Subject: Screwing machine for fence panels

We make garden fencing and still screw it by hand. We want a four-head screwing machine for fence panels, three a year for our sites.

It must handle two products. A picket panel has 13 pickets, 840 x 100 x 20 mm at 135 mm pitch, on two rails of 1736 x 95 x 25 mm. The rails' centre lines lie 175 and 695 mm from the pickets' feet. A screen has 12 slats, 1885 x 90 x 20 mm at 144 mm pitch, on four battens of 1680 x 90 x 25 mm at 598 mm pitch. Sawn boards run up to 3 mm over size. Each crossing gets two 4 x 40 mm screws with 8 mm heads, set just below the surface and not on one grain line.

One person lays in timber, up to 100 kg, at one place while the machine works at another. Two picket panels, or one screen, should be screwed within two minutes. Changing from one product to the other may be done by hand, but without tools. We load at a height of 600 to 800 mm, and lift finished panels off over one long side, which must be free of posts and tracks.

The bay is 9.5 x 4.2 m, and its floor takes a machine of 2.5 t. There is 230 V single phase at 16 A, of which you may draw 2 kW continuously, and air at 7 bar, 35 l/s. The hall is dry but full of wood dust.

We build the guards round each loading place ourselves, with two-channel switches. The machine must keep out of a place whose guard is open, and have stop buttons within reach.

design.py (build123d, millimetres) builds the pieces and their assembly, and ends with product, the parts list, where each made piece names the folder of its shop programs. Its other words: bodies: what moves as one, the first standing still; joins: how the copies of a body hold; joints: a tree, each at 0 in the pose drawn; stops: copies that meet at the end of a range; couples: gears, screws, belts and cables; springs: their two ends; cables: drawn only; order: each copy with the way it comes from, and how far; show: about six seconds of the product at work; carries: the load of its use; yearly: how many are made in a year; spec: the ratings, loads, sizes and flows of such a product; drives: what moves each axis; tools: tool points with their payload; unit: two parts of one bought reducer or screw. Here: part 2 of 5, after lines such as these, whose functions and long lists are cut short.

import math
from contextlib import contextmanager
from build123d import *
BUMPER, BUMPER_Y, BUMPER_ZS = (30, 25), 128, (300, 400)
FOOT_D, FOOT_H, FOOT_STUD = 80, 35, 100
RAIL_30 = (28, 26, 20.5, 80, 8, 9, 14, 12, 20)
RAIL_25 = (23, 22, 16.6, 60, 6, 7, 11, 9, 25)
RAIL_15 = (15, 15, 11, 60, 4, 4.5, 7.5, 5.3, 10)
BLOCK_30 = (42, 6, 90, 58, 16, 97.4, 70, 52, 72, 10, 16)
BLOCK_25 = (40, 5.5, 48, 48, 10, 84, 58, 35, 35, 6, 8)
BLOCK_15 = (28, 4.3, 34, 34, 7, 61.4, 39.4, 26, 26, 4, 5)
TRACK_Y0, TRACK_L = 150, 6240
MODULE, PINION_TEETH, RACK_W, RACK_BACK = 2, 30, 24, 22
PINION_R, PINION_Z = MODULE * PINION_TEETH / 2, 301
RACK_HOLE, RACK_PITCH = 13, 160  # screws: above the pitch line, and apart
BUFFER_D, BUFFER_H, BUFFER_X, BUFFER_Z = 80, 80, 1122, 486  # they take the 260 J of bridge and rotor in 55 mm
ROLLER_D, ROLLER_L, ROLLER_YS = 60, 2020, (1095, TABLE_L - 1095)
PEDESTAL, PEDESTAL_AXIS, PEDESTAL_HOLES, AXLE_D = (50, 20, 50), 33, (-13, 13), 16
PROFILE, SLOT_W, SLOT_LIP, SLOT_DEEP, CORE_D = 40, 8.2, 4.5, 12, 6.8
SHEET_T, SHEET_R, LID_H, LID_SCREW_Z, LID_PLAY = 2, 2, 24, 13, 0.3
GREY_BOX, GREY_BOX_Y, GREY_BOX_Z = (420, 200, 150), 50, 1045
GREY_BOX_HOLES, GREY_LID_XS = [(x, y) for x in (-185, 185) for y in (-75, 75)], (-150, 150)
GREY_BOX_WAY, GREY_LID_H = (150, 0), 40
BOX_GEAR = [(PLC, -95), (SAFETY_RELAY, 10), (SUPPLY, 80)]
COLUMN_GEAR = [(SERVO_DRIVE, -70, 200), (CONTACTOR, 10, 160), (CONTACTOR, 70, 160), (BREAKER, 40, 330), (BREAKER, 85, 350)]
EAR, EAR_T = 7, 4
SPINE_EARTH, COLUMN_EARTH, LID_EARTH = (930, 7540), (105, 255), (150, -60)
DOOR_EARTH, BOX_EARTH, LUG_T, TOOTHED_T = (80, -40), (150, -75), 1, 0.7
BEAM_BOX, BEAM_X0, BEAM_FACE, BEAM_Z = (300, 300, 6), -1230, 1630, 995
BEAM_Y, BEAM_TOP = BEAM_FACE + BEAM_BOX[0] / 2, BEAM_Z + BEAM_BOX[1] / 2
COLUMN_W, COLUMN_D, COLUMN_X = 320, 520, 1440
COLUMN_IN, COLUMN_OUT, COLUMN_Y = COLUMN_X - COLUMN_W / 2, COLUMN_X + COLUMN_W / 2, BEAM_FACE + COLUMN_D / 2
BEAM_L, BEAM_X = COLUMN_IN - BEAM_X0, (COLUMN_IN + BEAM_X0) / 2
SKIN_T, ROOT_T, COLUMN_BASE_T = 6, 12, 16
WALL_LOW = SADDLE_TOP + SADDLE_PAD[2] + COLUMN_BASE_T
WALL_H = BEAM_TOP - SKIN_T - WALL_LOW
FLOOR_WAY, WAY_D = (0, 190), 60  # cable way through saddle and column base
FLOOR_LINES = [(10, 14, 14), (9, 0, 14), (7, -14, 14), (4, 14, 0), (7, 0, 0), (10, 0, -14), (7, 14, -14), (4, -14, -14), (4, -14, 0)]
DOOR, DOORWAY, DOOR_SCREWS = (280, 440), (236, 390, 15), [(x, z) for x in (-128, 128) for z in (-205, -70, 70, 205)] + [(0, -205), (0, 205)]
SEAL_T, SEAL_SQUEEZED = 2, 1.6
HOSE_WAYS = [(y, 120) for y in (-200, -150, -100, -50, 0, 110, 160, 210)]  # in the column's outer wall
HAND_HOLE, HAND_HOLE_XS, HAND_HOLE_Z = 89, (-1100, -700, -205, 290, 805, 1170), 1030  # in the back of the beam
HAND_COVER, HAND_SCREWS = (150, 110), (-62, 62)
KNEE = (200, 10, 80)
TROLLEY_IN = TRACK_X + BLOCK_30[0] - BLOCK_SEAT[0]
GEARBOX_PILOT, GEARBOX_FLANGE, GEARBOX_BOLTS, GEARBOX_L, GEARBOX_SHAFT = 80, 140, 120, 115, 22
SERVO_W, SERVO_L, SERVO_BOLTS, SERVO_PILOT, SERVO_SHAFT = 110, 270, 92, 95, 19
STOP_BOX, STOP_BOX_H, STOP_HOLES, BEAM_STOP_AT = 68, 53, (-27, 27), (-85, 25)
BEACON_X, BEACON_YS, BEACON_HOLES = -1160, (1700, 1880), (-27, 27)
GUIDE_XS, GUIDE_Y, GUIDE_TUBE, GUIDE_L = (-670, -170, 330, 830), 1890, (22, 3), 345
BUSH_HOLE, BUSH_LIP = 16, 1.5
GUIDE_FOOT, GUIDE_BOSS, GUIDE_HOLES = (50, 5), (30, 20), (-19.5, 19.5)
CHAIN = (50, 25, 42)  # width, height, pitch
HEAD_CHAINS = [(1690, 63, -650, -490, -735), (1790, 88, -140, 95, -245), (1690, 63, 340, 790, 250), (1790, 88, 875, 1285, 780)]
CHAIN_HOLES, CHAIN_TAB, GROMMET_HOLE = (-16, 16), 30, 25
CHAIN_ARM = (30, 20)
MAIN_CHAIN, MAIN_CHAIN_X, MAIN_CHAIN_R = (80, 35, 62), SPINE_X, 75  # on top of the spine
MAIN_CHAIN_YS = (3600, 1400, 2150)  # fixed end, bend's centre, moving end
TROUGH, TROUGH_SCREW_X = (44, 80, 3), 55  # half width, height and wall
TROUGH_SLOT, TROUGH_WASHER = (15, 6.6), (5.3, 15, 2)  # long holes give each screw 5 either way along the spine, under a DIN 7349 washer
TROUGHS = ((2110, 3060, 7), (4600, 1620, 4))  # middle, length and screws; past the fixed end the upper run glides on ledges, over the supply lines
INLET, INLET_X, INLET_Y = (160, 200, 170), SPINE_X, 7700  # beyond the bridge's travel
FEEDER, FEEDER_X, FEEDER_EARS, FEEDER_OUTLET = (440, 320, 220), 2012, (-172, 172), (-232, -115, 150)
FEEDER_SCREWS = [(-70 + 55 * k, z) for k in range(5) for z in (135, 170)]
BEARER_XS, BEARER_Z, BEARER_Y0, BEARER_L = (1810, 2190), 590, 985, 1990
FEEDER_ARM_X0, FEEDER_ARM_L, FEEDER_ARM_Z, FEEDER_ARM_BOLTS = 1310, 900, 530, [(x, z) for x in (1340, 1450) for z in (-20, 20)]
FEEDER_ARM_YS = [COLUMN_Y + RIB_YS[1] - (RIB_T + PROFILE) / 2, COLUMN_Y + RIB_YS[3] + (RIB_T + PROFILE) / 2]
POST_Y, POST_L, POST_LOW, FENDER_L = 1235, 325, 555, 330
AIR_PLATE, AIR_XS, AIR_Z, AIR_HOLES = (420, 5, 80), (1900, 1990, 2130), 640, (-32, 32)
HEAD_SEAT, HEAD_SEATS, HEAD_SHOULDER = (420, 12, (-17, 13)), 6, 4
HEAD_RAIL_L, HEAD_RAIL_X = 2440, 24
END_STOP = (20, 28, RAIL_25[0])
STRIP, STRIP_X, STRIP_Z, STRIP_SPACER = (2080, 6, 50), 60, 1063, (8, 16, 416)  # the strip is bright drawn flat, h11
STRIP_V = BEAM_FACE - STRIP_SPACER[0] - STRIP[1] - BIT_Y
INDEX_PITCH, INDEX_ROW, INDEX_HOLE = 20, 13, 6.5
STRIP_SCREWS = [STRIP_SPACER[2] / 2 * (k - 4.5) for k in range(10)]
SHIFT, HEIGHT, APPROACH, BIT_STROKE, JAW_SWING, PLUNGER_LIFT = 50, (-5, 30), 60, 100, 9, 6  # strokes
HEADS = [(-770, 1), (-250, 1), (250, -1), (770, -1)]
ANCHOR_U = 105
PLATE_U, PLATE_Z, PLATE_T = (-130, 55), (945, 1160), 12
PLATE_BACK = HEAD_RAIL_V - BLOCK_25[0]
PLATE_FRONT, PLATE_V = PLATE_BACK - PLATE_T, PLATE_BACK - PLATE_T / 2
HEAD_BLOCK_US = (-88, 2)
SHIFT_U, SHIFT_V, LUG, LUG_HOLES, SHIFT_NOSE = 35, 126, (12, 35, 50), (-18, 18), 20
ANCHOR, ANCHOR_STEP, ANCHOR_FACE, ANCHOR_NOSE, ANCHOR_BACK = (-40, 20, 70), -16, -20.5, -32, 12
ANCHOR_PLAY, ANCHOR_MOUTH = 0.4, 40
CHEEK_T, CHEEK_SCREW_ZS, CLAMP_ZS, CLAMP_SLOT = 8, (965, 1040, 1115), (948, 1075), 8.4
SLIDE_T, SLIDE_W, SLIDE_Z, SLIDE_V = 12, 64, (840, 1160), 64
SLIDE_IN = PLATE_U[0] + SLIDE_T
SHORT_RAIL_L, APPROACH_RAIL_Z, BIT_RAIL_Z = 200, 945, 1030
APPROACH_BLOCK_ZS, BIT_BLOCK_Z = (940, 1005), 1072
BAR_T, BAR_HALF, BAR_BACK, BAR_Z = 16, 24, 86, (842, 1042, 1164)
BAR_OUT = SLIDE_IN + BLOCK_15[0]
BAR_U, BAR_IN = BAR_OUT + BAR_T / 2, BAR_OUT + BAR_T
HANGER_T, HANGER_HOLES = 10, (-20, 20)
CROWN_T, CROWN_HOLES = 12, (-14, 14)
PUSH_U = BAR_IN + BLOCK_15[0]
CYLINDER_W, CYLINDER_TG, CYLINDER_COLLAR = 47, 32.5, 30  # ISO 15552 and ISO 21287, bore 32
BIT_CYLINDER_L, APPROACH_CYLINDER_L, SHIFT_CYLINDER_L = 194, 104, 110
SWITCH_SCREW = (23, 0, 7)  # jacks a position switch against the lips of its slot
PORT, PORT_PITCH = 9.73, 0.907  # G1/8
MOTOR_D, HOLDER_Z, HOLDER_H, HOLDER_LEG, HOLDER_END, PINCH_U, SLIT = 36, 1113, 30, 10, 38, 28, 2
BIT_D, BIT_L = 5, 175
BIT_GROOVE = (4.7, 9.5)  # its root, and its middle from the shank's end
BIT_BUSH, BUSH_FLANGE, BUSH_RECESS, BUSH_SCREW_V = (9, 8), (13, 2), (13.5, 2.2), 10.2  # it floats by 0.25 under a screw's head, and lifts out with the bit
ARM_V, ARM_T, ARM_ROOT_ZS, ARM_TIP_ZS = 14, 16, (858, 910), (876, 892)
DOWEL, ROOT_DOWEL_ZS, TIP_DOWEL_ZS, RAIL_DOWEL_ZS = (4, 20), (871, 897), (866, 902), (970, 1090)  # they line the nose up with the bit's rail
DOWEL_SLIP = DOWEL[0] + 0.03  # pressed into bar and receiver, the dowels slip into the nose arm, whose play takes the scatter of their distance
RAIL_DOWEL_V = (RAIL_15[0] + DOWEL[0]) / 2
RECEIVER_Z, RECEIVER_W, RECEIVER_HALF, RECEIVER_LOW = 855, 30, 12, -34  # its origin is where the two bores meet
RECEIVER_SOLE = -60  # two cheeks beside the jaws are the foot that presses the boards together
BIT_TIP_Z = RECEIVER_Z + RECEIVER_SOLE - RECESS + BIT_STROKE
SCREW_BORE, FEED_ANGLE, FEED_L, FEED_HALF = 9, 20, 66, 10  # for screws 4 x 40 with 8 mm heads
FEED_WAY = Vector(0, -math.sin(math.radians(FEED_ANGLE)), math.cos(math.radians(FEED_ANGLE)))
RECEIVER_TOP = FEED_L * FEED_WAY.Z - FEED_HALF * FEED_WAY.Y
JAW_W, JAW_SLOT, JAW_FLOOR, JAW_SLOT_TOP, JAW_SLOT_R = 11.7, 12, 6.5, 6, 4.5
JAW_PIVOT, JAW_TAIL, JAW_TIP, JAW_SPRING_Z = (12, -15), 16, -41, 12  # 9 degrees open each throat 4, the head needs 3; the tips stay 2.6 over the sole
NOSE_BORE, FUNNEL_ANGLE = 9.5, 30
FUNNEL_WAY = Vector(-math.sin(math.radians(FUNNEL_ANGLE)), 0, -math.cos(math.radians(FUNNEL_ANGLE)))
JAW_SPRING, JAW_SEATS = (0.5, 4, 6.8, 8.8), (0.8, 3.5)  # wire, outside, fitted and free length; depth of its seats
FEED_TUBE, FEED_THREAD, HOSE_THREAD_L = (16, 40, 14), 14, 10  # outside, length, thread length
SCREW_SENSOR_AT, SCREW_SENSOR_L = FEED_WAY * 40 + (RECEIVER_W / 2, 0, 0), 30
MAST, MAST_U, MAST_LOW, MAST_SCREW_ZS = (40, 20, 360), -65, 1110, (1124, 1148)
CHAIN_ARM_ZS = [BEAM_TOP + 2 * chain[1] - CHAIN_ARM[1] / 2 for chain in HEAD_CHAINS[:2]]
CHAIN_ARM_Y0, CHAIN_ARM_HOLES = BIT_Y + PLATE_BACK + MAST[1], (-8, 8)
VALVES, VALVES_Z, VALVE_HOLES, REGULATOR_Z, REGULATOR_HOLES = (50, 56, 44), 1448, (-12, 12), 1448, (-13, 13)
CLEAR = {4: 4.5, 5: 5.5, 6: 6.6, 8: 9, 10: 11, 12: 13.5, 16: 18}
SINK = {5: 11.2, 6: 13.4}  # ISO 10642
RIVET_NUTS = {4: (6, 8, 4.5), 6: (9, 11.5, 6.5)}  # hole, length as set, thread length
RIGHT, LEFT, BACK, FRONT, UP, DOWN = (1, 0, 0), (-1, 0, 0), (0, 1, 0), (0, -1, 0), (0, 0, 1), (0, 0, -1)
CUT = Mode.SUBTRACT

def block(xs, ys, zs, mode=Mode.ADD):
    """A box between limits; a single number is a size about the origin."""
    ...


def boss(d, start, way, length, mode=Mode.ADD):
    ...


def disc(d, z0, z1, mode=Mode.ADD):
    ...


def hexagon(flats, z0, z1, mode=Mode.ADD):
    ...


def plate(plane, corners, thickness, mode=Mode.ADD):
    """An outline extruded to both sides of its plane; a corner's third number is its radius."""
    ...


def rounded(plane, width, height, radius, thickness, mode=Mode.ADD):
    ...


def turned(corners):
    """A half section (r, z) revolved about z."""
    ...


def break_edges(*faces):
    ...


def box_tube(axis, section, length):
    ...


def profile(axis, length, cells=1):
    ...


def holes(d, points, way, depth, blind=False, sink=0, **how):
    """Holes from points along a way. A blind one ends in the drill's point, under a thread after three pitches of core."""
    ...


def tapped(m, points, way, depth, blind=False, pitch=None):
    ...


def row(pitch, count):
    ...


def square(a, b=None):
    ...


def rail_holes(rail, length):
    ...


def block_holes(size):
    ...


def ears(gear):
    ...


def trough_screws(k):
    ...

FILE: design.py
def make_door_seal():
    with BuildPart() as seal:
        rounded(Plane.XZ, *DOOR, 8, SEAL_T)
        rounded(Plane.XZ, *DOORWAY, SEAL_T, CUT)
        holes(CLEAR[5], [(x, SEAL_T / 2, z) for x, z in DOOR_SCREWS], FRONT, SEAL_T)
    return seal.part


def make_column_root_wall():
    with BuildPart() as wall:
        block(ROOT_T, COLUMN_D - 2 * SKIN_T, (0, WALL_H))
        rounded(Plane.YZ.shift_origin((0, BEAM_Y - COLUMN_Y, BEAM_Z - WALL_LOW)), 220, 200, 40, ROOT_T, CUT)  # hose way into the beam
    return wall.part


def make_column_outer_wall():
    def behind_box(x, y):
        return SKIN_T / 2, GREY_BOX_Y + x, GREY_BOX_Z - WALL_LOW + y

    with BuildPart() as wall:
        block(SKIN_T, COLUMN_D - 2 * SKIN_T, (0, WALL_H))
        tapped(6, [behind_box(x, y) for x, y in (*GREY_BOX_HOLES, BOX_EARTH)], LEFT, SKIN_T)
        tapped(4, [behind_box(x, y) for gear, x in BOX_GEAR for y in ears(gear)], LEFT, SKIN_T)
        holes(WAY_D, [behind_box(*GREY_BOX_WAY)], LEFT, SKIN_T)
        holes(GROMMET_HOLE, [(SKIN_T / 2, y, z) for y, z in HOSE_WAYS], LEFT, SKIN_T)
    return wall.part


def make_column_bulkhead():  # carries on the beam's back wall, and the power gear
    with BuildPart() as wall:
        block((ROOT_T - COLUMN_W / 2, COLUMN_W / 2 - SKIN_T), SKIN_T, (0, WALL_H))
        tapped(4, [(x, SKIN_T / 2, z + dz) for gear, x, z in COLUMN_GEAR for dz in ears(gear)], FRONT, SKIN_T)
        tapped(6, [(COLUMN_EARTH[0], SKIN_T / 2, COLUMN_EARTH[1])], FRONT, SKIN_T)
        rounded(Plane.XZ.shift_origin((-50, 0, GREY_BOX_Z - WALL_LOW)), 100, 70, 20, SKIN_T, CUT)
    return wall.part


def make_column_top():
    with BuildPart() as top:
        Box(COLUMN_W, COLUMN_D, SKIN_T)
        break_edges(top.faces().sort_by(Axis.Z)[-1])
    return top.part


def make_beam():
    half, wall = BEAM_BOX[0] / 2, BEAM_BOX[2]

    def on_top(spots):
        return [(x - BEAM_X, y - BEAM_Y, half) for x, y in spots]

    with BuildPart() as beam:
        box_tube("X", BEAM_BOX, BEAM_L)
        holes(HAND_HOLE, [(x - BEAM_X, half, HAND_HOLE_Z - BEAM_Z) for x in HAND_HOLE_XS], FRONT, wall)
        tapped(5, [(x + dx - BEAM_X, half, HAND_HOLE_Z - BEAM_Z) for x in HAND_HOLE_XS for dx in HAND_SCREWS], FRONT, wall)
        tapped(5, on_top((fixed, lane + dy) for lane, _, fixed, _, _ in HEAD_CHAINS for dy in CHAIN_HOLES), DOWN, wall)
        tapped(4, on_top((x + dx, GUIDE_Y) for x in GUIDE_XS for dx in GUIDE_HOLES), DOWN, wall)
        tapped(4, on_top((BEACON_X + dx, y) for y in BEACON_YS for dx in BEACON_HOLES), DOWN, wall)
        holes(BUSH_HOLE, on_top([(x, GUIDE_Y) for x in GUIDE_XS] + [(BEACON_X, y) for y in BEACON_YS]), DOWN, wall)
        holes(GROMMET_HOLE, on_top((chain[4], chain[0]) for chain in HEAD_CHAINS), DOWN, wall)
    return beam.part


def make_hand_hole_cover():
    with BuildPart() as cover:
        rounded(Plane.XZ, *HAND_COVER, 20, SHEET_T)
        holes(CLEAR[5], [(x, SHEET_T / 2, 0) for x in HAND_SCREWS], FRONT, SHEET_T)
    return cover.part


def make_beam_cap():
    y, z = BEAM_STOP_AT
    with BuildPart() as cap:
        rounded(Plane.YZ, BEAM_BOX[0] - 2, BEAM_BOX[1] - 2, 11, SKIN_T)
        tapped(4, [(-SKIN_T / 2, y, z + dz) for dz in STOP_HOLES], RIGHT, SKIN_T)
        holes(BUSH_HOLE, [(-SKIN_T / 2, y, z)], RIGHT, SKIN_T)
    return cap.part


def make_knee():
    length, t, height = KNEE
    with BuildPart() as knee:
        plate(Plane.XZ, [(0, 0), (-length, 0), (-length, -35), (0, -height)], t)
    return knee.part


def make_head_rail_seat():  # a size 25 profile rail stands on its shoulder
    length, t, edges = HEAD_SEAT
    with BuildPart() as seat:
        block(length, (-t, 0), edges)
        block(length, (-t - HEAD_SHOULDER, 0), (edges[0], -RAIL_25[0] / 2))
        tapped(6, [(x, -t, 0) for x in rail_holes(RAIL_25, length)], BACK, t)
    return seat.part


def make_end_stop():
    with BuildPart() as stop:
        rounded(Plane.XZ, END_STOP[0], END_STOP[2], 2, END_STOP[1])
        holes(CLEAR[6], [(0, -END_STOP[1] / 2, 0)], BACK, END_STOP[1])
    return stop.part


def make_index_strip():
    length, t, width = STRIP
    with BuildPart() as strip:
        Box(*STRIP)
        holes(INDEX_HOLE, [(x, -t / 2, z) for z in (-INDEX_ROW, INDEX_ROW) for x in row(INDEX_PITCH, length // INDEX_PITCH)], BACK, t)
        holes(CLEAR[5], [(x, -t / 2, 0) for x in STRIP_SCREWS], BACK, t, sink=SINK[5])
    return strip.part


def make_strip_spacer():  # welded on, then milled and drilled with the rail seat
    t, width, length = STRIP_SPACER
    with BuildPart() as spacer:
        Box(length, t, width)
        tapped(5, [(x, -t / 2, 0) for x in row(length / 2, 2)], BACK, t)
    return spacer.part


def make_guide_foot():
    (flange, t), (neck, height), bore = GUIDE_FOOT, GUIDE_BOSS, GUIDE_TUBE[0] + 0.1
    with BuildPart() as foot:
        turned([(bore / 2, 0), (flange / 2, 0), (flange / 2, t), (neck / 2, t), (neck / 2, height - 1), (neck / 2 - 1, height), (bore / 2, height)])
        holes(CLEAR[4], [(x, 0, t) for x in GUIDE_HOLES], DOWN, t)
        tapped(4, [(0, neck / 2, 13)], FRONT, 5)
    return foot.part


def make_guide_tube():
    d, wall = GUIDE_TUBE
    with BuildPart() as tube:
        disc(d, 0, GUIDE_L)
        disc(d - 2 * wall, 0, GUIDE_L, CUT)
    return tube.part


def chain_arm(reach):
    """Runs along y from its screwed end; the chain's bracket sits at reach."""
    width, height = CHAIN_ARM
    with BuildPart() as arm:
        block(width, (0, round(reach) + 26), height)
        tapped(5, [(x, 0, 0) for x in CHAIN_ARM_HOLES], BACK, 13, blind=True)
        tapped(5, [(0, reach + y, height / 2) for y in CHAIN_HOLES], DOWN, height)
    return arm.part


def make_short_chain_arm():
    return chain_arm(HEAD_CHAINS[0][0] - CHAIN_ARM_Y0)


def make_long_chain_arm():
    return chain_arm(HEAD_CHAINS[1][0] - CHAIN_ARM_Y0)


def make_tow_arm():
    return chain_arm(TROLLEY_IN - MAIN_CHAIN_X)


# ---------------------------------------------------------------- feeder frame
def make_feeder_arm():
    with BuildPart() as arm:
        profile("X", FEEDER_ARM_L, 2)
    return arm.part


def make_feeder_bearer():
    middle = BEARER_Y0 + BEARER_L / 2
    with BuildPart() as bearer:
        profile("Y", BEARER_L)
        holes(8.2, [(0, y - middle, PROFILE / 2 - SLOT_DEEP) for y in FEEDER_ARM_YS], DOWN, PROFILE - 2 * SLOT_DEEP)
        holes(8.2, [(PROFILE / 2 - SLOT_DEEP, POST_Y + y - middle, 0) for y in row(PROFILE, 2)], LEFT, PROFILE - 2 * SLOT_DEEP)
        tapped(8, [(0, -BEARER_L / 2, 0)], BACK, 20, blind=True)
    return bearer.part


def make_feeder_post():
    with BuildPart() as post:
        profile("Z", POST_L, 2)
        holes(8.2, [(PROFILE / 2 - SLOT_DEEP, PROFILE / 2, BEARER_Z - POST_LOW - POST_L / 2)], LEFT, PROFILE - 2 * SLOT_DEEP)
    return post.part


def make_fender():
    with BuildPart() as fender:
        profile("X", FENDER_L)
        tapped(8, [(FENDER_L / 2, 0, 0)], LEFT, 24, blind=True)
    return fender.part


def make_air_plate():
    length, t, height = AIR_PLATE
    middle = sum(BEARER_XS) / 2
    with BuildPart() as carrier:
        rounded(Plane.XZ.shift_origin((0, 0, (height - PROFILE) / 2)), length, height, 5, t)
        holes(CLEAR[8], [(x - middle, -t / 2, 0) for x in BEARER_XS], BACK, t)
        tapped(4, [(x + dx - middle, -t / 2, AIR_Z - BEARER_Z) for x in AIR_XS for dx in AIR_HOLES], BACK, t)
    return carrier.part


# ---------------------------------------------------------------- head; each piece serves both hands
def make_carriage_plate():
    (u0, u1), (z0, z1), front = PLATE_U, [z - BEAM_Z for z in PLATE_Z], -PLATE_T / 2
    with BuildPart() as carriage:
        plate(Plane.XZ, [(u0, z0), (u1, z0, 5), (u1, z1 - 65, 5), (u1 - 65, z1, 5), (u0, z1)], PLATE_T)
        holes(CLEAR[6], [(u + a, front, b) for u in HEAD_BLOCK_US for a, b in block_holes(BLOCK_25)], BACK, PLATE_T)
        holes(CLEAR[6], [(MAST_U, front, z - BEAM_Z) for z in MAST_SCREW_ZS], BACK, PLATE_T)
        holes(CLEAR[5], [(SHIFT_U + LUG[0] / 2, front, STRIP_Z + z - BEAM_Z) for z in LUG_HOLES], BACK, PLATE_T)
        tapped(5, [(u0, 0, z - BEAM_Z) for z in CHEEK_SCREW_ZS], RIGHT, 14, blind=True)
    return carriage.part


def make_cylinder_lug():
    t, depth, height = LUG
    foot = PLATE_BACK - SHIFT_V
    with BuildPart() as lug:
        plate(Plane.YZ, [(foot, -height / 2), (foot + depth, -height / 2, 6), (foot + depth, height / 2, 6), (foot, height / 2)], t)
        holes(22.2, [(-t / 2, 0, 0)], RIGHT, t)  # ISO 6432 nose
        tapped(5, [(0, foot, z) for z in LUG_HOLES], BACK, 10, blind=True)
    return lug.part


def make_anchor():
    """Hooks round the index strip, whose face is y = 0."""
    (u0, u1, height), play = ANCHOR, ANCHOR_PLAY
    with BuildPart() as anchor:
        block((u0, u1), (ANCHOR_NOSE, ANCHOR_BACK), height)
        block((ANCHOR_STEP, u1), (ANCHOR_NOSE, ANCHOR_FACE), height, CUT)
        block((u0, u1), (-play, STRIP[1] + play), STRIP[2] + 2 * play, CUT)
        block((u0, u1), (0, ANCHOR_BACK), ANCHOR_MOUTH, CUT)
        tapped(12, [(0, ANCHOR_FACE, INDEX_ROW)], BACK, -ANCHOR_FACE, pitch=1.5)
        tapped(8, [(u0, SHIFT_V - STRIP_V, 0)], RIGHT, 17, blind=True)
    return anchor.part


def make_cheek():
    """The tongue at its back is the buffer for the next head's anchor."""
    back, tongue = PLATE_BACK + 5 - SLIDE_V, STRIP_V - 6 - SLIDE_V
    with BuildPart() as cheek:
        plate(Plane.YZ, [(-22, -70, 8), (back, -70, 8), (back, 45, 4), (tongue, 45, 3), (tongue, 90, 3), (back, 90, 4), (back, 135, 8), (-22, 135, 8)], CHEEK_T)
        with BuildSketch(Plane.YZ):
            with Locations(*[(0, z + sum(HEIGHT) / 2 - BEAM_Z) for z in CLAMP_ZS]):
                SlotOverall(HEIGHT[1] - HEIGHT[0] + 8, CLAMP_SLOT, rotation=90)
        extrude(amount=CHEEK_T, both=True, mode=CUT)
        holes(CLEAR[5], [(CHEEK_T / 2, PLATE_V - SLIDE_V, z - BEAM_Z) for z in CHEEK_SCREW_ZS], LEFT, CHEEK_T)
    return cheek.part


def make_slide_base():
    z0, z1 = [z - BEAM_Z for z in SLIDE_Z]
    with BuildPart() as base:
        plate(Plane.YZ, [(-SLIDE_W / 2, z0, 10), (SLIDE_W / 2, z0, 10), (SLIDE_W / 2, z1), (-SLIDE_W / 2, z1)], SLIDE_T)
        tapped(8, [(SLIDE_T / 2, 0, z - BEAM_Z) for z in CLAMP_ZS], LEFT, SLIDE_T)
        tapped(4, [(SLIDE_T / 2, 0, APPROACH_RAIL_Z + z - BEAM_Z) for z in rail_holes(RAIL_15, SHORT_RAIL_L)], LEFT, SLIDE_T)
        tapped(5, [(0, v, z1) for v in HANGER_HOLES], DOWN, 17, blind=True)
    return base.part


def make_cylinder_hanger():
    top = HANGER_T / 2
    with BuildPart() as hanger:
        plate(Plane.XY, [(PLATE_U[0] - BAR_U, -28), (BAR_HALF, -28, 5), (BAR_HALF, 28, 5), (PLATE_U[0] - BAR_U, 28)], HANGER_T)
        holes(CLEAR[6], [(u, v, top) for u, v in square(CYLINDER_TG)], DOWN, HANGER_T)  # ISO 21287
        holes(CLEAR[5], [(SLIDE_IN - SLIDE_T / 2 - BAR_U, v, top) for v in HANGER_HOLES], DOWN, HANGER_T)
    return hanger.part


def make_spindle_bar():
    (z0, z1, z2), face = [z - BEAM_Z for z in BAR_Z], BAR_T / 2
    with BuildPart() as bar:
        plate(Plane.YZ, [(-BAR_HALF, z0), (BAR_BACK, z0, 10), (BAR_BACK, z1, 4), (BAR_HALF, z1, 10), (BAR_HALF, z2), (-BAR_HALF, z2)], BAR_T)
        holes(CLEAR[4], [(face, SLIDE_V + a, z + b - BEAM_Z) for z in APPROACH_BLOCK_ZS for a, b in block_holes(BLOCK_15)], LEFT, BAR_T)
        holes(CLEAR[6], [(face, ARM_V, z - BEAM_Z) for z in ARM_ROOT_ZS], LEFT, BAR_T)
        holes(DOWEL[0], [(face, v, z - BEAM_Z) for v, zs in ((ARM_V, ROOT_DOWEL_ZS), (RAIL_DOWEL_V, RAIL_DOWEL_ZS)) for z in zs], LEFT, BAR_T, ream=True)
        tapped(4, [(face, 0, BIT_RAIL_Z + z - BEAM_Z) for z in rail_holes(RAIL_15, SHORT_RAIL_L)], LEFT, BAR_T)
        tapped(6, [(0, v, z2) for v in CROWN_HOLES], DOWN, 16, blind=True)
        tapped(10, [(0, SLIDE_V, z1)], DOWN, 15, blind=True, pitch=1.25)
    return bar.part


def make_crown_plate():
    top = CROWN_T / 2
    with BuildPart() as crown:
        plate(Plane.XY, [(BAR_OUT - PUSH_U, -BAR_HALF), (BAR_HALF, -BAR_HALF, 4), (BAR_HALF, BAR_HALF, 4), (BAR_OUT - PUSH_U, BAR_HALF)], CROWN_T)
        holes(CYLINDER_COLLAR + 0.2, [(0, 0, top)], DOWN, CROWN_T, sink=CYLINDER_COLLAR + 1.2)  # ISO 15552 collar
        holes(CLEAR[6], [(u, v, top) for u, v in square(CYLINDER_TG)] + [(BAR_U - PUSH_U, v, top) for v in CROWN_HOLES], DOWN, CROWN_T)
    return crown.part


def make_motor_holder():
    heel, low, leg = PUSH_U - 11, BIT_BLOCK_Z - 20 - HOLDER_Z, PUSH_U + HOLDER_LEG
    with BuildPart() as holder:
        plate(Plane.XZ, [(PUSH_U, low), (leg, low), (leg, 0, 9), (HOLDER_END, 0), (HOLDER_END, HOLDER_H), (heel, HOLDER_H), (heel, 0), (PUSH_U, 0, 9)], 2 * BAR_HALF)
        holes(MOTOR_D, [(0, 0, HOLDER_H)], DOWN, HOLDER_H, sink=MOTOR_D + 1, ream=True)
        block((0, HOLDER_END), SLIT, (0, HOLDER_H), CUT)
        tapped(6, [(PINCH_U, -BAR_HALF, HOLDER_H / 2)], BACK, 2 * BAR_HALF)
        holes(CLEAR[6], [(PINCH_U, -BAR_HALF, HOLDER_H / 2)], BACK, BAR_HALF, blind=True)
        tapped(10, [(PUSH_U, 0, HOLDER_H)], DOWN, 18, blind=True, pitch=1.25)
        holes(4.3, [(PUSH_U, v, BIT_BLOCK_Z + z - HOLDER_Z) for v, z in block_holes(BLOCK_15)], RIGHT, HOLDER_LEG)  # ISO 273 fine
    return holder.part


def make_nose_arm():
    root = BAR_IN + RECEIVER_W / 2
    with BuildPart() as arm:
        plate(Plane.XZ, [(root, -13), (root + 30, -13), (0, 6), (0, 62), (root + 30, 70), (root, 70)], ARM_T)
        tapped(6, [(root, 0, z - RECEIVER_Z) for z in ARM_ROOT_ZS], RIGHT, 17, blind=True)
        tapped(5, [(0, 0, z - RECEIVER_Z) for z in ARM_TIP_ZS], LEFT, 13, blind=True)
        for u, zs, way in ((root, ROOT_DOWEL_ZS, RIGHT), (0, TIP_DOWEL_ZS, LEFT)):
            holes(DOWEL_SLIP, [(u, 0, z - RECEIVER_Z) for z in zs], way, DOWEL[1] / 2 + 2, blind=True, sink=DOWEL[0] + 0.8, ream=True)
    return arm.part


def receiver_blank():
    half, mouth, across = RECEIVER_HALF, FEED_WAY * FEED_L, Vector(0, FEED_WAY.Z, -FEED_WAY.Y) * FEED_HALF
    upper, lower = mouth + across, mouth - across
    throat = lower.Z + (lower.Y + half) / math.tan(math.radians(FEED_ANGLE))
    with BuildPart() as blank:
        plate(Plane.YZ, [(-half, RECEIVER_SOLE, 1), (half, RECEIVER_SOLE, 1), (half, -8, 8), (2 * half, 4), (2 * half, RECEIVER_TOP), (upper.Y, RECEIVER_TOP), (lower.Y, lower.Z), (-half, throat, 8)], RECEIVER_W)
    return blank.part


def make_receiver():
    half, side, mouth, blank = RECEIVER_HALF, RECEIVER_W / 2, FEED_WAY * FEED_L, receiver_blank()
    with BuildPart() as receiver:
        add(blank)
        block(RECEIVER_W, JAW_SLOT, (RECEIVER_SOLE, RECEIVER_LOW), CUT)
        holes(BUSH_RECESS[0], [(0, 0, RECEIVER_TOP)], DOWN, BUSH_RECESS[1], blind=True, flat=True)
        holes(NOSE_BORE, [(0, 0, RECEIVER_TOP)], DOWN, RECEIVER_TOP - RECEIVER_LOW)
        tapped(5, [(0, BUSH_SCREW_V, RECEIVER_TOP)], DOWN, 9.5, blind=True)
        tapped(FEED_THREAD, [mouth], -FEED_WAY, FEED_TUBE[2] + 2, blind=True, pitch=1)
        holes(SCREW_BORE, [mouth], -FEED_WAY, FEED_L, blind=True)
        tapped(8, [SCREW_SENSOR_AT], LEFT, side - 1.5, pitch=1)
        holes(CLEAR[5], [(side, ARM_V, z - RECEIVER_Z) for z in ARM_TIP_ZS], LEFT, RECEIVER_W)
        holes(DOWEL[0], [(side, ARM_V, z - RECEIVER_Z) for z in TIP_DOWEL_ZS], LEFT, RECEIVER_W, ream=True)
        holes(3, [(s * JAW_PIVOT[0], half, JAW_PIVOT[1]) for s in (-1, 1)], FRONT, 2 * half)
        for s in (-1, 1):
            slot = [(-JAW_SLOT / 2, RECEIVER_LOW), (JAW_SLOT / 2, RECEIVER_LOW), (JAW_SLOT / 2, JAW_SLOT_TOP, JAW_SLOT_R), (-JAW_SLOT / 2, JAW_SLOT_TOP, JAW_SLOT_R)]
            plate(Plane.YZ.offset(s * side), slot, 2 * (side - JAW_FLOOR), CUT)
            holes(JAW_SPRING[1] + 0.5, [(s * JAW_FLOOR, 0, JAW_PIVOT[1] + JAW_SPRING_Z)], (-s, 0, 0), JAW_SEATS[0], blind=True, flat=True)
    return receiver.part


def make_jaw():
    """A rocker about its pin. Its foot is half of the funnel in which the screw hangs by its head."""
    axis, ledge, tip = -JAW_PIVOT[0], RECEIVER_LOW - JAW_PIVOT[1] - 0.2, JAW_TIP
    with BuildPart() as jaw:
        plate(Plane.XZ, [(axis, tip), (axis + 7, tip), (3, ledge - 6), (3.5, 0), (3, JAW_TAIL), (-3, JAW_TAIL), (-3, ledge, 2.5), (axis, ledge)], JAW_W)
        holes(BIT_D + 0.3, [(axis, 0, ledge)], DOWN, ledge - tip)
        boss(NOSE_BORE, Vector(axis, 0, ledge) - FUNNEL_WAY * 3, FUNNEL_WAY, 16, CUT)  # a ramp on which the screw's head pushes the jaw aside
        holes(3.2, [(0, -JAW_W / 2, 0)], BACK, JAW_W)
        holes(JAW_SPRING[1] + 0.5, [(-3, 0, JAW_SPRING_Z)], RIGHT, JAW_SEATS[1], blind=True, flat=True)
    return jaw.part


def make_jaw_spring():
    wire, d, fitted, _ = JAW_SPRING
    with BuildPart() as spring:
        disc(d, 0, fitted)
        disc(d - 2 * wire, 0, fitted, CUT)
    return spring.part


def make_feed_tube():
    """Screws into the receiver; a union nut holds the 12 mm feed hose in its top."""
    (d, length, thread), r, relief = FEED_TUBE, FEED_THREAD / 2, FEED_TUBE[1] - HOSE_THREAD_L
    with BuildPart() as tube:
        turned([(0, -thread), (r - 0.6, -thread), (r, 0.6 - thread), (r, -2), (r - 0.7, -2), (r - 0.7, 0), (d / 2, 0), (d / 2, relief - 2),
                (d / 2 - 0.7, relief - 2), (d / 2 - 0.7, relief), (d / 2, relief), (d / 2, length - 0.6), (d / 2 - 0.6, length), (0, length)])
        holes(SCREW_BORE, [(0, 0, length)], DOWN, length + thread)
        holes(12, [(0, 0, length)], DOWN, 25, blind=True)
    return tube.part


def make_mast():
    width, t, height = MAST
    with BuildPart() as mast:
        block(width, t, (0, height))
        tapped(6, [(0, -t / 2, z - MAST_LOW) for z in MAST_SCREW_ZS], BACK, t)
        holes(CLEAR[5], [(x, -t / 2, z - MAST_LOW) for z in CHAIN_ARM_ZS for x in CHAIN_ARM_HOLES], BACK, t)
        tapped(4, [(x, -t / 2, REGULATOR_Z - MAST_LOW) for x in REGULATOR_HOLES], BACK, t)
        tapped(4, [(-width / 2, 0, VALVES_Z + z - MAST_LOW) for z in VALVE_HOLES], RIGHT, 12, blind=True)
    return mast.part


# ---------------------------------------------------------------- bought: fasteners
CAP_HEADS = {4: (7, 3), 5: (8.5, 4), 6: (10, 5), 8: (13, 6), 10: (16, 8), 12: (18, 10)}  # across, key
BUTTON_HEADS = {4: (7.6, 2.2, 2.5), 5: (9.5, 2.75, 3), 6: (10.5, 3.3, 4)}  # across, high, key
SCREW_STANDARDS = {"Cap": "ISO4762", "Button": "ISO7380", "Sunk": "ISO10642", "Set": "ISO4026"}


def make_screw(kind, m, length):
    r = m / 2
    shank = [(0, -length), (r - 0.5, -length), (r, 0.5 - length)]
    with BuildPart() as screw:
        if kind == "Cap":
            across, key = CAP_HEADS[m]
            turned([*shank, (r, 0), (across / 2, 0), (across / 2, m), (0, m)])
            hexagon(key, 0.45 * m, m, CUT)
        elif kind == "Button":
            across, high, key = BUTTON_HEADS[m]
            turned([*shank, (r, 0), (across / 2, 0), (0.45 * across, 0.4 * high), (0.24 * across, high), (0, high)])
            hexagon(key, 0.3 * high, high, CUT)
        elif kind == "Sunk":
            turned([*shank, (r, -0.62 * m), (1.12 * m, 0), (0, 0)])
            hexagon(m - 2, -0.4 * m, 0, CUT)
        else:
            turned([*shank, (r, 0), (0, 0)])
            hexagon(r, -0.45 * m, 0, CUT)
    return screw.part


def make_flange_screw(length):
    """Its flange bridges a profile's slot."""
    cap = make_screw("Cap", 8, length)
    with BuildPart() as screw:
        add(cap)
        disc(17, 0, 1.5)
    return screw.part


def hex_nut(m, flats, height):
    with BuildPart() as nut:
        hexagon(flats, 0, height)
        disc(m, 0, height, CUT)
    return nut.part


def make_foot_nut():
    return hex_nut(16, 24, 8)


def make_rod_nut():
    return hex_nut(10, 16, 5)


def make_shift_rod_nut():
    return hex_nut(8, 13, 4)


def make_sensor_nut():
    return hex_nut(12, 18, 6)


def make_screw_sensor_nut():
    return hex_nut(8, 13, 4)


def make_cylinder_nut():
    return hex_nut(22, 27, 8)


def make_panel_nut():
    return hex_nut(22, 27, 5)


def make_flange_nut():
    with BuildPart() as nut:
        disc(14.2, 0, 1.2)
        hexagon(10, 1.2, 6)
        disc(6, 0, 6, CUT)
    return nut.part


def make_slot_nut(m):
    """z = 0 is the profile's face."""
    with BuildPart() as nut:
        block(22, 13, (-10.3, -SLOT_LIP))
        block(22, SLOT_W - 0.4, (-SLOT_LIP, -1.5))
        disc(m, -11, 0, CUT)
    return nut.part


def make_rivet_nut(m, wall, proud=0):
    """As set, with its collar folded behind the wall."""
    hole, length, thread = RIVET_NUTS[m]
    r, neck = hole / 2, 0.6 * m
    with BuildPart() as nut:
        turned([(neck, proud), (neck, thread - length), (m / 2, thread - length), (m / 2, -length), (r, -length), (r, -wall - 1.2), (1.33 * r, -wall - 1.2), (1.33 * r, -wall), (r, -wall), (r, -1), (r + 1 + proud, proud)])
    return nut.part


def make_washer(bore=8.4, d=16, t=1.6):
    with BuildPart() as washer:
        turned([(bore / 2, 0), (d / 2, 0), (d / 2, t), (bore / 2, t)])
    return washer.part


def make_pin(d, length):
    with BuildPart() as pin:
        disc(d, 0, length)
        chamfer(pin.edges().filter_by(GeomType.CIRCLE), d / 10)
    return pin.part


def make_jaw_pin():
    return make_pin(3, 2 * RECEIVER_HALF)

def make_levelling_foot():
    with BuildPart() as foot:
        turned([(0, 0), (FOOT_D / 2, 0), (FOOT_D / 2, 5), (15, FOOT_H - 9), (8, FOOT_H - 9), (8, FOOT_H + FOOT_STUD), (0, FOOT_H + FOOT_STUD)])
        hexagon(24, FOOT_H - 9, FOOT_H)
    return foot.part


def make_buffer():
    with BuildPart() as buffer:
        disc(BUFFER_D, 0, BUFFER_H)
        fillet(buffer.edges().sort_by(Axis.Z)[-1], 8)
        disc(12, -35, 0)
    return buffer.part


def make_bumper():
    with BuildPart() as bumper:
        disc(BUMPER[0], 0, BUMPER[1])
        fillet(bumper.edges().sort_by(Axis.Z)[-1], 8)
        disc(8, -20, 0)
    return bumper.part


def make_grommet(hole=GROMMET_HOLE, wall=SKIN_T):
    r = hole / 2
    with BuildPart() as grommet:
        turned([(r - 2, 2), (r - 2, -wall - 2), (r - 0.5, -wall - 2), (r + 0.7, -wall), (r, -wall), (r, 0), (r + 4, 0), (r + 3, 2)])
    return grommet.part


def make_floor_grommet():
    """Grips each cable in a hole of its own."""
    rim = make_grommet(WAY_D, COLUMN_BASE_T)
    with BuildPart() as grommet:
        add(rim)
        disc(WAY_D - 2, -4, 2)
        for d, x, y in FLOOR_LINES:
            holes(d, [(x, y, 2)], DOWN, 6)
    return grommet.part


def lipped_bush(fit):
    r = BUSH_HOLE / 2
    with BuildPart() as bush:
        turned([(r - 1.2, BUSH_LIP), (r - 1.2, -SKIN_T - 1), (r + fit / 2, -SKIN_T - 1), (r + fit / 2, 0), (r + 2, 0), (r + 2, BUSH_LIP)])
    return bush.part


def make_cable_bush():
    return lipped_bush(-0.3)


def make_tube_bush():
    return lipped_bush(0.08)


def make_toothed_washer():
    with BuildPart() as washer:
        turned([(3.2, 0), (5.5, 0), (5.5, TOOTHED_T), (3.2, TOOTHED_T)])
    return washer.part


def make_bit_bush():
    """z = 0 is under its flange."""
    (d, length), (flange, t) = BIT_BUSH, BUSH_FLANGE
    with BuildPart() as bush:
        disc(d, t - length, 0)
        disc(flange, 0, t)
        disc(BIT_D + 0.1, t - length, t, CUT)
    return bush.part


def make_earth_lug():
    with BuildPart() as lug:
        disc(12, 0, 1)
        block(5, (0, 12), (0, 1))
        block(5, (10, 20), (0, 5))
        disc(6.4, 0, 1, CUT)
    return lug.part


def make_profile_cap(cells=1):
    with BuildPart() as cap:
        rounded(Plane.XY.offset(2), PROFILE, PROFILE * cells, 3, 4)
        for y in row(PROFILE, cells):
            boss(CORE_D + 0.08, (0, y, 0), DOWN, 10)
    return cap.part


# ---------------------------------------------------------------- bought: guides and travel drive
def rail_section(rail, play=0.0):
    w, h, n = rail[0] / 2 + play, rail[1], rail[2] / 2 + play
    half = [(w, 0), (w, 0.45 * h), (n, 0.58 * h), (n, 0.68 * h), (w, 0.8 * h), (w, 0.95 * h + play), (w - 0.05 * h, h + play)]
    return half + [(-a, b) for a, b in reversed(half)]


def profile_rail(rail, length):
    with BuildPart() as bar:
        plate(Plane.YZ, rail_section(rail), length)
        with Locations(*[(x, 0, rail[1]) for x in rail_holes(rail, length)]):
            CounterBoreHole(rail[5] / 2, rail[6] / 2, rail[7])
    return bar.part


def rail_block(size, rail):
    top, gap, width, body_w, flange, length, steel, _, _, thread, deep = size
    with BuildPart() as runner:
        block(steel, body_w, (gap, top))
        block(steel, width, (top - flange, top))
        block(length, body_w - 1, (gap, top - 1.5))
        plate(Plane.YZ, rail_section(rail, 0.1), length, CUT)
        holes(thread, [(x, y, top) for x, y in block_holes(size)], DOWN, deep)
    return runner.part


def make_track_rail():
    return profile_rail(RAIL_30, TRACK_L)


def make_track_block():
    return rail_block(BLOCK_30, RAIL_30)


def make_head_rail():
    return profile_rail(RAIL_25, HEAD_RAIL_L)


def make_head_block():
    return rail_block(BLOCK_25, RAIL_25)


def make_short_rail():
    return profile_rail(RAIL_15, SHORT_RAIL_L)


def make_short_block():
    return rail_block(BLOCK_15, RAIL_15)


def make_rack():
    """Its pitch line is the y axis, and its teeth point down."""
    pitch, slope = math.pi * MODULE, math.tan(math.radians(20))
    first = (COLUMN_Y - TRACK_Y0) % pitch + pitch - TRACK_L / 2
    tip, root = pitch / 4 + MODULE * slope + 0.05, pitch / 4 - 1.25 * MODULE * slope + 0.05
    gap = [(-tip, -MODULE), (-root, 1.25 * MODULE), (root, 1.25 * MODULE), (tip, -MODULE)]
    teeth = [(first + k * pitch + y, z) for k in range(int(TRACK_L / pitch) - 2) for y, z in gap]
    with BuildPart() as rack:
        plate(Plane.YZ.offset(RACK_W / 2), [(-TRACK_L / 2, -MODULE), *teeth, (TRACK_L / 2, -MODULE), (TRACK_L / 2, RACK_BACK), (-TRACK_L / 2, RACK_BACK)], RACK_W)
        with Locations(Plane.YZ.offset(RACK_W)):
            with Locations(*[(y, RACK_HOLE) for y in row(RACK_PITCH, TRACK_L // RACK_PITCH)]):
                CounterBoreHole(3.5, 5.5, 7)
    return rack.part


def make_pinion():
    """In the gearbox's frame, with a tooth on +y."""
    base = PINION_R * math.cos(math.radians(20))

    def half_tooth(r):
        roll = math.acos(min(base / r, 1))
        return math.pi / 2 / PINION_TEETH + math.tan(math.radians(20)) - math.radians(20) - math.tan(roll) + roll

    radii = [PINION_R + MODULE * f for f in (-1.25, -0.9, -0.45, 0, 0.5, 1)]
    tooth = [(r, -half_tooth(r)) for r in radii] + [(r, half_tooth(r)) for r in reversed(radii)]
    turns = [(r, a + math.pi / 2 + 2 * math.pi * k / PINION_TEETH) for k in range(PINION_TEETH) for r, a in tooth]
    with BuildPart() as pinion:
        plate(Plane.XY.offset(-48), [(r * math.cos(a), r * math.sin(a)) for r, a in turns], RACK_W)
        disc(46, -36, -14)
        disc(GEARBOX_SHAFT, -60, -14, CUT)
        block(6, (0, GEARBOX_SHAFT / 2 + 2.8), (-60, -14), CUT)  # DIN 6885
        holes(6, [(0, 23, -25)], FRONT, 12)
    return pinion.part


def make_pinion_key():
    with BuildPart() as key:
        rounded(Plane.XZ, 6, 32, 2.9, 6)
    return key.part


def make_gearbox():
    with BuildPart() as gearbox:
        disc(GEARBOX_PILOT, -10, 0)
        rounded(Plane.XY.offset(6), GEARBOX_FLANGE, GEARBOX_FLANGE, 9, 12)
        disc(90, 12, GEARBOX_L - 30)
        rounded(Plane.XY.offset(GEARBOX_L - 15), SERVO_W, SERVO_W, 8, 30)
        disc(28.1, -10, GEARBOX_L, CUT)
        disc(SERVO_PILOT + 0.05, GEARBOX_L - 4, GEARBOX_L, CUT)
        holes(CLEAR[8], [(x, y, 0) for x, y in square(GEARBOX_BOLTS)], UP, 12)
        holes(8, [(x, y, GEARBOX_L) for x, y in square(SERVO_BOLTS)], DOWN, 15)
    return gearbox.part


def make_gearbox_output():
    with BuildPart() as shaft:
        turned([(0, -60), (GEARBOX_SHAFT / 2 - 1, -60), (GEARBOX_SHAFT / 2, -59), (GEARBOX_SHAFT / 2, -14), (14, -14), (14, 40), (0, 40)])
        rounded(Plane((0, GEARBOX_SHAFT / 2 - 0.5, -36), RIGHT, FRONT), 6, 32, 2.9, 6, CUT)
    return shaft.part


def make_gearbox_input():
    with BuildPart() as sleeve:
        disc(28, 40.5, GEARBOX_L - 6)
        disc(SERVO_SHAFT, GEARBOX_L - 36, GEARBOX_L, CUT)
    return sleeve.part


def make_servo():
    with BuildPart() as servo:
        disc(SERVO_PILOT, -3, 0)
        rounded(Plane.XY.offset(4), SERVO_W, SERVO_W, 8, 8)
        with BuildSketch(Plane.XY.offset(8)) as barrel:
            Rectangle(SERVO_W, SERVO_W)
            chamfer(barrel.vertices(), 30)
        extrude(amount=SERVO_L - 33)
        disc(80, SERVO_L - 25, SERVO_L)  # encoder, behind the brake
        for z in (SERVO_L - 75, SERVO_L - 40):
            boss(24, (0, SERVO_W / 2, z), BACK, 22)
        disc(SERVO_SHAFT + 0.1, -3, SERVO_L - 10, CUT)
        disc(58.6, 39, 121, CUT)
        holes(CLEAR[8], [(x, y, 0) for x, y in square(SERVO_BOLTS)], UP, 8)
    return servo.part


def make_servo_rotor():
    with BuildPart() as rotor:
        disc(SERVO_SHAFT, -35, SERVO_L - 11)
        disc(58, 39.2, 120.8)
    return rotor.part


def make_limit_sensor():
    with BuildPart() as sensor:
        disc(12, -60, 20)
    return sensor.part


def make_edge_roller():
    with BuildPart() as roller:
        disc(ROLLER_D, 0.5 - ROLLER_L / 2, ROLLER_L / 2 - 0.5)
        chamfer(roller.edges().filter_by(GeomType.CIRCLE), 3)
        disc(ROLLER_D - 3, 30 - ROLLER_L / 2, ROLLER_L / 2 - 30, CUT)
        disc(AXLE_D + 0.1, -ROLLER_L / 2, ROLLER_L / 2, CUT)
    return roller.part


def make_roller_axle():
    with BuildPart() as axle:
        Cylinder(AXLE_D / 2, ROLLER_L + 2 * PEDESTAL[1])
    return axle.part


# ---------------------------------------------------------------- bought: air and head parts
def square_cylinder(length, cap, collar, port_in):
    """Bore 32. The front face is z = 0, the rod points to +z and the ports to +y."""
    with BuildPart() as cylinder:
        rounded(Plane.XY.offset(-length / 2), CYLINDER_W - 3, CYLINDER_W - 3, 6, length)
        for s in (-1, 1):
            block((s * 18, s * 23), 5, (-length, 0), CUT)  # T-slots for the switches
            block((s * 18, s * 21), 6.5, (-length, 0), CUT)
        for z in (-cap / 2, cap / 2 - length):
            rounded(Plane.XY.offset(z), CYLINDER_W, CYLINDER_W, 4.5, cap)
        if collar:
            disc(CYLINDER_COLLAR, 0, collar)
        disc(32, cap - length, -cap, CUT)
        disc(12.2, -cap, collar, CUT)
        for z, way in ((0, DOWN), (-length, UP)):
            holes(6, [(x, y, z) for x, y in square(CYLINDER_TG)], way, 16)
        holes(PORT, [(0, CYLINDER_W / 2, z) for z in (-port_in, port_in - length)], FRONT, 7)
    return cylinder.part


def piston_rod(bore, back, stroke, cap, rod_d, shoulder, thread, stud):
    with BuildPart() as rod:
        disc(bore - 0.2, cap - back + 0.02, -cap - stroke - 0.02)
        disc(rod_d, cap - back + 1, shoulder)
        disc(thread, shoulder, shoulder + stud)
        chamfer(rod.edges().sort_by(Axis.Z)[-1], 0.8)
    return rod.part


def make_bit_cylinder():
    return square_cylinder(BIT_CYLINDER_L, 28, 18, 14)


def make_bit_rod():
    return piston_rod(32, BIT_CYLINDER_L, BIT_STROKE, 28, 12, 26, 10, 22)


def make_approach_cylinder():
    return square_cylinder(APPROACH_CYLINDER_L, 17, 0, 8)


def make_approach_rod():
    return piston_rod(32, APPROACH_CYLINDER_L, APPROACH, 17, 12, 7, 10, 19)


def make_cylinder_switch():
    with BuildPart() as switch:
        block((18, 23), 5, 24)
        block((18, 21), 6.5, 24)
        holes(3, [SWITCH_SCREW], LEFT, 5)
    return switch.part


def make_shift_cylinder():
    with BuildPart() as cylinder:
        disc(21.3, -SHIFT_CYLINDER_L, 0)
        disc(27, -16, 0)
        disc(27, -SHIFT_CYLINDER_L, 16 - SHIFT_CYLINDER_L)
        disc(22, 0, SHIFT_NOSE)
        rounded(Plane.YZ.shift_origin((0, 0, -SHIFT_CYLINDER_L - 5)), 21, 34, 10, 16)
        holes(8, [(-8, 0, -SHIFT_CYLINDER_L - 11)], RIGHT, 16)
        disc(20, 16 - SHIFT_CYLINDER_L, -16, CUT)
        disc(8.2, -16, SHIFT_NOSE, CUT)
        holes(PORT, [(0, 13.5, z) for z in (-8, 8 - SHIFT_CYLINDER_L)], FRONT, 7)
    return cylinder.part


def make_shift_rod():
    return piston_rod(20, SHIFT_CYLINDER_L, SHIFT, 16, 8, 24, 8, 20)


def make_throttle_elbow():
    with BuildPart() as elbow:
        disc(PORT, -6, 0)
        hexagon(13, 0, 5)
        disc(12, 5, 21)
        disc(7, 21, 25)
        boss(11, (0, 0, 14), RIGHT, 21)
        holes(6, [(21, 0, 14)], LEFT, 12)
    return elbow.part


def make_air_motor():
    """Its collar bears under the holder at z = 0; the stub at the side reports that the clutch has tripped."""
    r = MOTOR_D / 2
    with BuildPart() as motor:
        turned([(0, -38), (13, -38), (15, -23), (r + 4, -23), (r + 4, 0), (r, 0), (r, 152), (r - 2, 162), (10, 162), (9, 174), (6, 176), (6, 190), (0, 190)])
        boss(11, (r, 0, -12), RIGHT, 42)
        disc(12.1, -38, 140, CUT)
        disc(24.2, 59.8, 130.2, CUT)
        holes(8, [(0, 0, 190)], DOWN, 12)
    return motor.part


def make_motor_spindle():
    seat = BIT_TIP_Z + BIT_L - HOLDER_Z
    with BuildPart() as spindle:
        disc(12, seat, 139)
        disc(24, 60, 130)
        disc(16, seat - 25, -38.2)
        hexagon(6.4, seat - 25, seat, CUT)  # ISO 1173, 6.35 hexagon
        holes(4, [(0, -8, seat - BIT_GROOVE[1])], BACK, 8)
    return spindle.part


def make_bit():
    groove = BIT_L - BIT_GROOVE[1]
    with BuildPart() as bit:
        hexagon(3.4, 0, 4)
        disc(BIT_D, 4, BIT_L - 30)
        hexagon(6.35, BIT_L - 30, groove - 2.5)
        disc(BIT_GROOVE[0], groove - 2.5, groove + 2.5)
        hexagon(6.35, groove + 2.5, BIT_L)
    return bit.part


def make_screw_sensor():
    with BuildPart() as sensor:
        disc(8, -10, SCREW_SENSOR_L - 10)
    return sensor.part


def make_hose_nut():
    """z = 0 is the feed tube's end; the ferrule lies above it."""
    with BuildPart() as nut:
        hexagon(19, 1 - HOSE_THREAD_L, 6)
        disc(FEED_TUBE[0], -HOSE_THREAD_L, 0, CUT)
        disc(12, 0, 6, CUT)
    return nut.part


def make_plunger_body():
    with BuildPart() as housing:
        disc(12, -20, 0)
        hexagon(14, 0, 7)
        disc(6.06, -20, 7, CUT)
        disc(8.1, -12, -10 + PLUNGER_LIFT, CUT)
    return housing.part


def make_plunger():
    with BuildPart() as plunger:
        turned([(0, -26), (2.5, -26), (3, -25.5), (3, 7.3), (7.5, 7.3), (7.5, 16), (12.5, 22), (11.5, 28), (6, 31.3), (0, 31.3)])
        disc(8, -12, -10)
    return plunger.part


def make_lever_stud():
    with BuildPart() as stud:
        turned([(0, -20), (3.2, -20), (4, -19.2), (4, 0), (6.5, 0), (6.5, 6), (5.5, 6), (5.5, 14), (0, 14)])
    return stud.part


def make_clamp_lever():
    with BuildPart() as lever:
        for x, z, w, h in ((0, 18, 5.7, 4.6), (19, 22.5, 5, 3.9), (41, 31, 5.9, 4.1), (63, 35.3, 6.3, 3.7)):
            with BuildSketch(Plane((x, 0, z), x_dir=BACK, z_dir=RIGHT)):
                Ellipse(w, h)
        loft()
        turned([(0, 6), (9.25, 6), (8.2, 24.5), (6.7, 26), (0, 26)])
        disc(11, 6, 14, CUT)
    return lever.part


def make_valve_block():
    length, width, height = VALVES
    with BuildPart() as valves:
        rounded(Plane.YZ.offset(-length / 2), width, height, 4, length)
        for x in (-12, -22, -32, -42):  # seams between the five slices
            block((x, x + 0.8), width, (height / 2 - 3, height / 2), CUT)
        holes(CLEAR[4], [(0, 0, z) for z in VALVE_HOLES], LEFT, length)
    return valves.part


def make_regulator():
    with BuildPart() as regulator:
        rounded(Plane.XZ.offset(15), 36, 40, 4, 30)
        holes(CLEAR[4], [(x, 0, 0) for x in REGULATOR_HOLES], FRONT, 30)
    return regulator.part


def make_regulator_knob():
    with BuildPart() as knob:
        boss(29, (0, -16, -20), DOWN, 10)
        boss(14, (0, -16, -30), DOWN, 8)
    return knob.part


def air_unit(bowl, knob, gauge):
    """A service unit's block, with its bowl or coil below, its knob above and its gauge in front."""
    with BuildPart() as unit:
        rounded(Plane.XZ.offset(27), 52, 52, 6, 54)
        block(76, (-4, 0), 16)
        boss(40, (0, -29, -26), DOWN, bowl)
        boss(34, (0, -29, 26), UP, knob)
        boss(gauge, (0, -54, 0), FRONT, 18)
        holes(CLEAR[4], [(x, 0, 0) for x in AIR_HOLES], FRONT, 4)
    return unit.part


def make_filter_regulator():
    return air_unit(65, 45, 40)


def make_dump_valve():
    return air_unit(25, 40, 40)


def make_air_manifold():
    return air_unit(6, 14, 20)


# ---------------------------------------------------------------- bought: energy chains
# The lines are tied to both end brackets.
def chain_run(size, pivots):
    """Links through pivots in the xz plane, after a bracket whose screws lie CHAIN_TAB before the first."""
    width, height, _ = size
    x0, z0 = pivots[0]
    links = []
    for (ax, az), (bx, bz) in zip(pivots, pivots[1:]):
        half = math.hypot(bx - ax, bz - az) / 2
        with BuildPart() as link:
            plate(Plane.XZ, [(-half - 3, -4), (6 - half, -height / 2), (half - 6, -height / 2), (half + 3, -4), (half + 3, 4), (half - 6, height / 2), (6 - half, height / 2), (-half - 3, 4)], width)
            block(3 * half, width - 8, height - 5, CUT)
            for s in (-1, 1):
                block((s * 0.4 * half, s * 2 * half), width - 8, height, CUT)
        links.append(Pos((ax + bx) / 2, 0, (az + bz) / 2) * Rot(0, -math.degrees(math.atan2(bz - az, bx - ax)), 0) * link.part)
    with BuildPart() as chain:
        block((x0 - CHAIN_TAB - 10, x0), width, (z0 - height / 2, z0 + 6))
        block((x0 - CHAIN_TAB - 10, x0), width - 8, (z0 - height / 2 + 4, z0 + 6), CUT)
        holes(CLEAR[5], [(x0 - CHAIN_TAB, y, z0 - height / 2) for y in CHAIN_HOLES], UP, 4)
        add(links)
    return chain.part


def straight_pivots(size, reach, z):
    count = round((reach - CHAIN_TAB) / size[2])
    return [((CHAIN_TAB - reach) * (1 - k / count), z) for k in range(count + 1)]


def lower_run(size, reach):
    """The origin of both runs lies under the centre of the bend."""
    pivots = straight_pivots(size, reach, size[1] / 2)
    return chain_run(size, [*pivots[:-1], (-8, size[1] / 2)])


def upper_run(size, reach, radius):
    count = max(round(math.pi * radius / size[2]), 4)
    bend = [(radius * math.sin(math.pi * k / count), size[1] / 2 + radius * (1 + math.cos(math.pi * k / count))) for k in range(1, count + 1)]
    return chain_run(size, straight_pivots(size, reach, size[1] / 2 + 2 * radius) + bend)


def shifted(hand):
    return SHIFT if hand > 0 else 0


def bit_x(n):
    anchor, hand = HEADS[n]
    return anchor - hand * (ANCHOR_U + shifted(hand))


def mast_x(n):
    return bit_x(n) + HEADS[n][1] * MAST_U


def make_chain_lower(n):
    _, _, fixed, bend, _ = HEAD_CHAINS[n]
    return lower_run(CHAIN, bend - fixed)


def make_chain_upper(n):
    _, radius, _, bend, _ = HEAD_CHAINS[n]
    return upper_run(CHAIN, bend - mast_x(n), radius)


def make_main_chain_lower():
    return lower_run(MAIN_CHAIN, MAIN_CHAIN_YS[0] - MAIN_CHAIN_YS[1])


def make_main_chain_upper():
    return upper_run(MAIN_CHAIN, MAIN_CHAIN_YS[2] - MAIN_CHAIN_YS[1], MAIN_CHAIN_R)


def make_trough(k):
    """One side of the long chain's trough, whose middle is x = 0."""
    (half, height, wall), length, toe, glide = TROUGH, TROUGHS[k][1], TROUGH_SCREW_X + 8, MAIN_CHAIN[1]
    ledge = [(half, glide), (half - 20, glide), (half - 20, glide - 4), (half, glide - 4)]
    with BuildPart() as side:
        plate(Plane.XZ, [(half, 0), (toe, 0), (toe, wall), (half + wall, wall), (half + wall, height), (half, height), *ledge * k], length)
        with BuildSketch():
            with Locations(*[(TROUGH_SCREW_X, y) for y in trough_screws(k)]):
                SlotOverall(*TROUGH_SLOT, rotation=90)
        extrude(amount=wall, mode=CUT)
    return side.part


# ---------------------------------------------------------------- bought: feeders and electrics
def make_feeder():
    length, width, height = FEEDER
    x, y = length / 2, width / 2
    with BuildPart() as feeder:
        plate(Plane.YZ, [(-y, 10), (y, 10), (y, height - 20), (55 - y, height - 20), (55 - y, height), (35 - y, height, 10), (-y, height - 20, 10)], length)
        block((-x, 45 - x), width, (115, height), CUT)
        block((48 - x, x - 3), (58 - y, y - 3), (14, height), CUT)
        for along, z in FEEDER_SCREWS:
            boss(8, (along, -y, z), FRONT, 2)
        for bearer in BEARER_XS:
            for ear in FEEDER_EARS:
                rounded(Plane((bearer - FEEDER_X, 0.95 * ear, 5)), 32, 44, 6, 10)
                holes(CLEAR[8], [(bearer - FEEDER_X, ear, 0)], UP, 10)
    return feeder.part


def make_feeder_lid():
    length, width, height = FEEDER
    x, y = length / 2, width / 2
    with BuildPart() as lid:
        block((20 - x, x), (55 - y, y), (height - 20, height))
        block((20 - x, 45 - x), (100 - y, y), (115, height))
        block((48 - x, x - 3), (58 - y, y - 3), (height - 20, height - 3), CUT)
    return lid.part


def make_feeder_bowl():
    with BuildPart() as bowl:
        turned([(0, 14), (85, 14), (85, 110), (120, 185), (116, 185), (112, 165), (104, 165), (101, 145), (93, 145), (84, 120), (0, 135)])
    return bowl.part


def make_escapement():
    x, y, z = FEEDER_OUTLET
    with BuildPart() as escapement:
        block((x + 22, x + 57), (y - 25, y + 30), (115, z + 22))
        boss(18, FEEDER_OUTLET, RIGHT, 22)
        boss(20, (x + 38, y - 25, z + 5), FRONT, 17)
        boss(10, (x + 38, y - 8, z + 22), UP, 22)
        holes(12, [FEEDER_OUTLET], RIGHT, 20)
    return escapement.part


def make_gear(size):
    """A piece of control gear with a screw ear at top and bottom, and a ledge for each row of terminals."""
    width, height, depth = size
    with BuildPart() as gear:
        block(width, height, (0, depth - 20))
        block(width, height - 36, (0, depth))
        block(20, height + 4 * EAR, (0, EAR_T))
        holes(CLEAR[4], [(0, y, 0) for y in ears(size)], UP, EAR_T)
    return gear.part


def make_inlet_box():
    case = make_gear(INLET)
    with BuildPart() as inlet:
        add(case)
        disc(22, INLET[2] - 38, INLET[2], CUT)  # for its isolator
    return inlet.part


def stop_case(z0, z1):
    with BuildPart() as case:
        rounded(Plane.XY.offset((z0 + z1) / 2), STOP_BOX, STOP_BOX, 6, z1 - z0)
        holes(CLEAR[4], [(0, y, 0) for y in STOP_HOLES], UP, STOP_BOX_H)
        holes(8, [(0, y, STOP_BOX_H) for y in STOP_HOLES], DOWN, 2)
        block(STOP_BOX - 5, 42, (2.5, STOP_BOX_H - 2.5), CUT)
        disc(22, 3, STOP_BOX_H, CUT)
        disc(BUSH_HOLE, 0, 3, CUT)
        disc(BUSH_HOLE + 5, 0, BUSH_LIP, CUT)
    return case.part


def make_stop_base():
    return stop_case(0, 27)


def make_stop_lid():
    return stop_case(27, STOP_BOX_H)


def panel_part(head):
    """Anything with a 22 mm barrel; z = 0 is the panel's face."""
    with BuildPart() as part:
        turned([(0, -38), (11, -38), (11, 0), *head, (0, head[-1][1])])
    return part.part
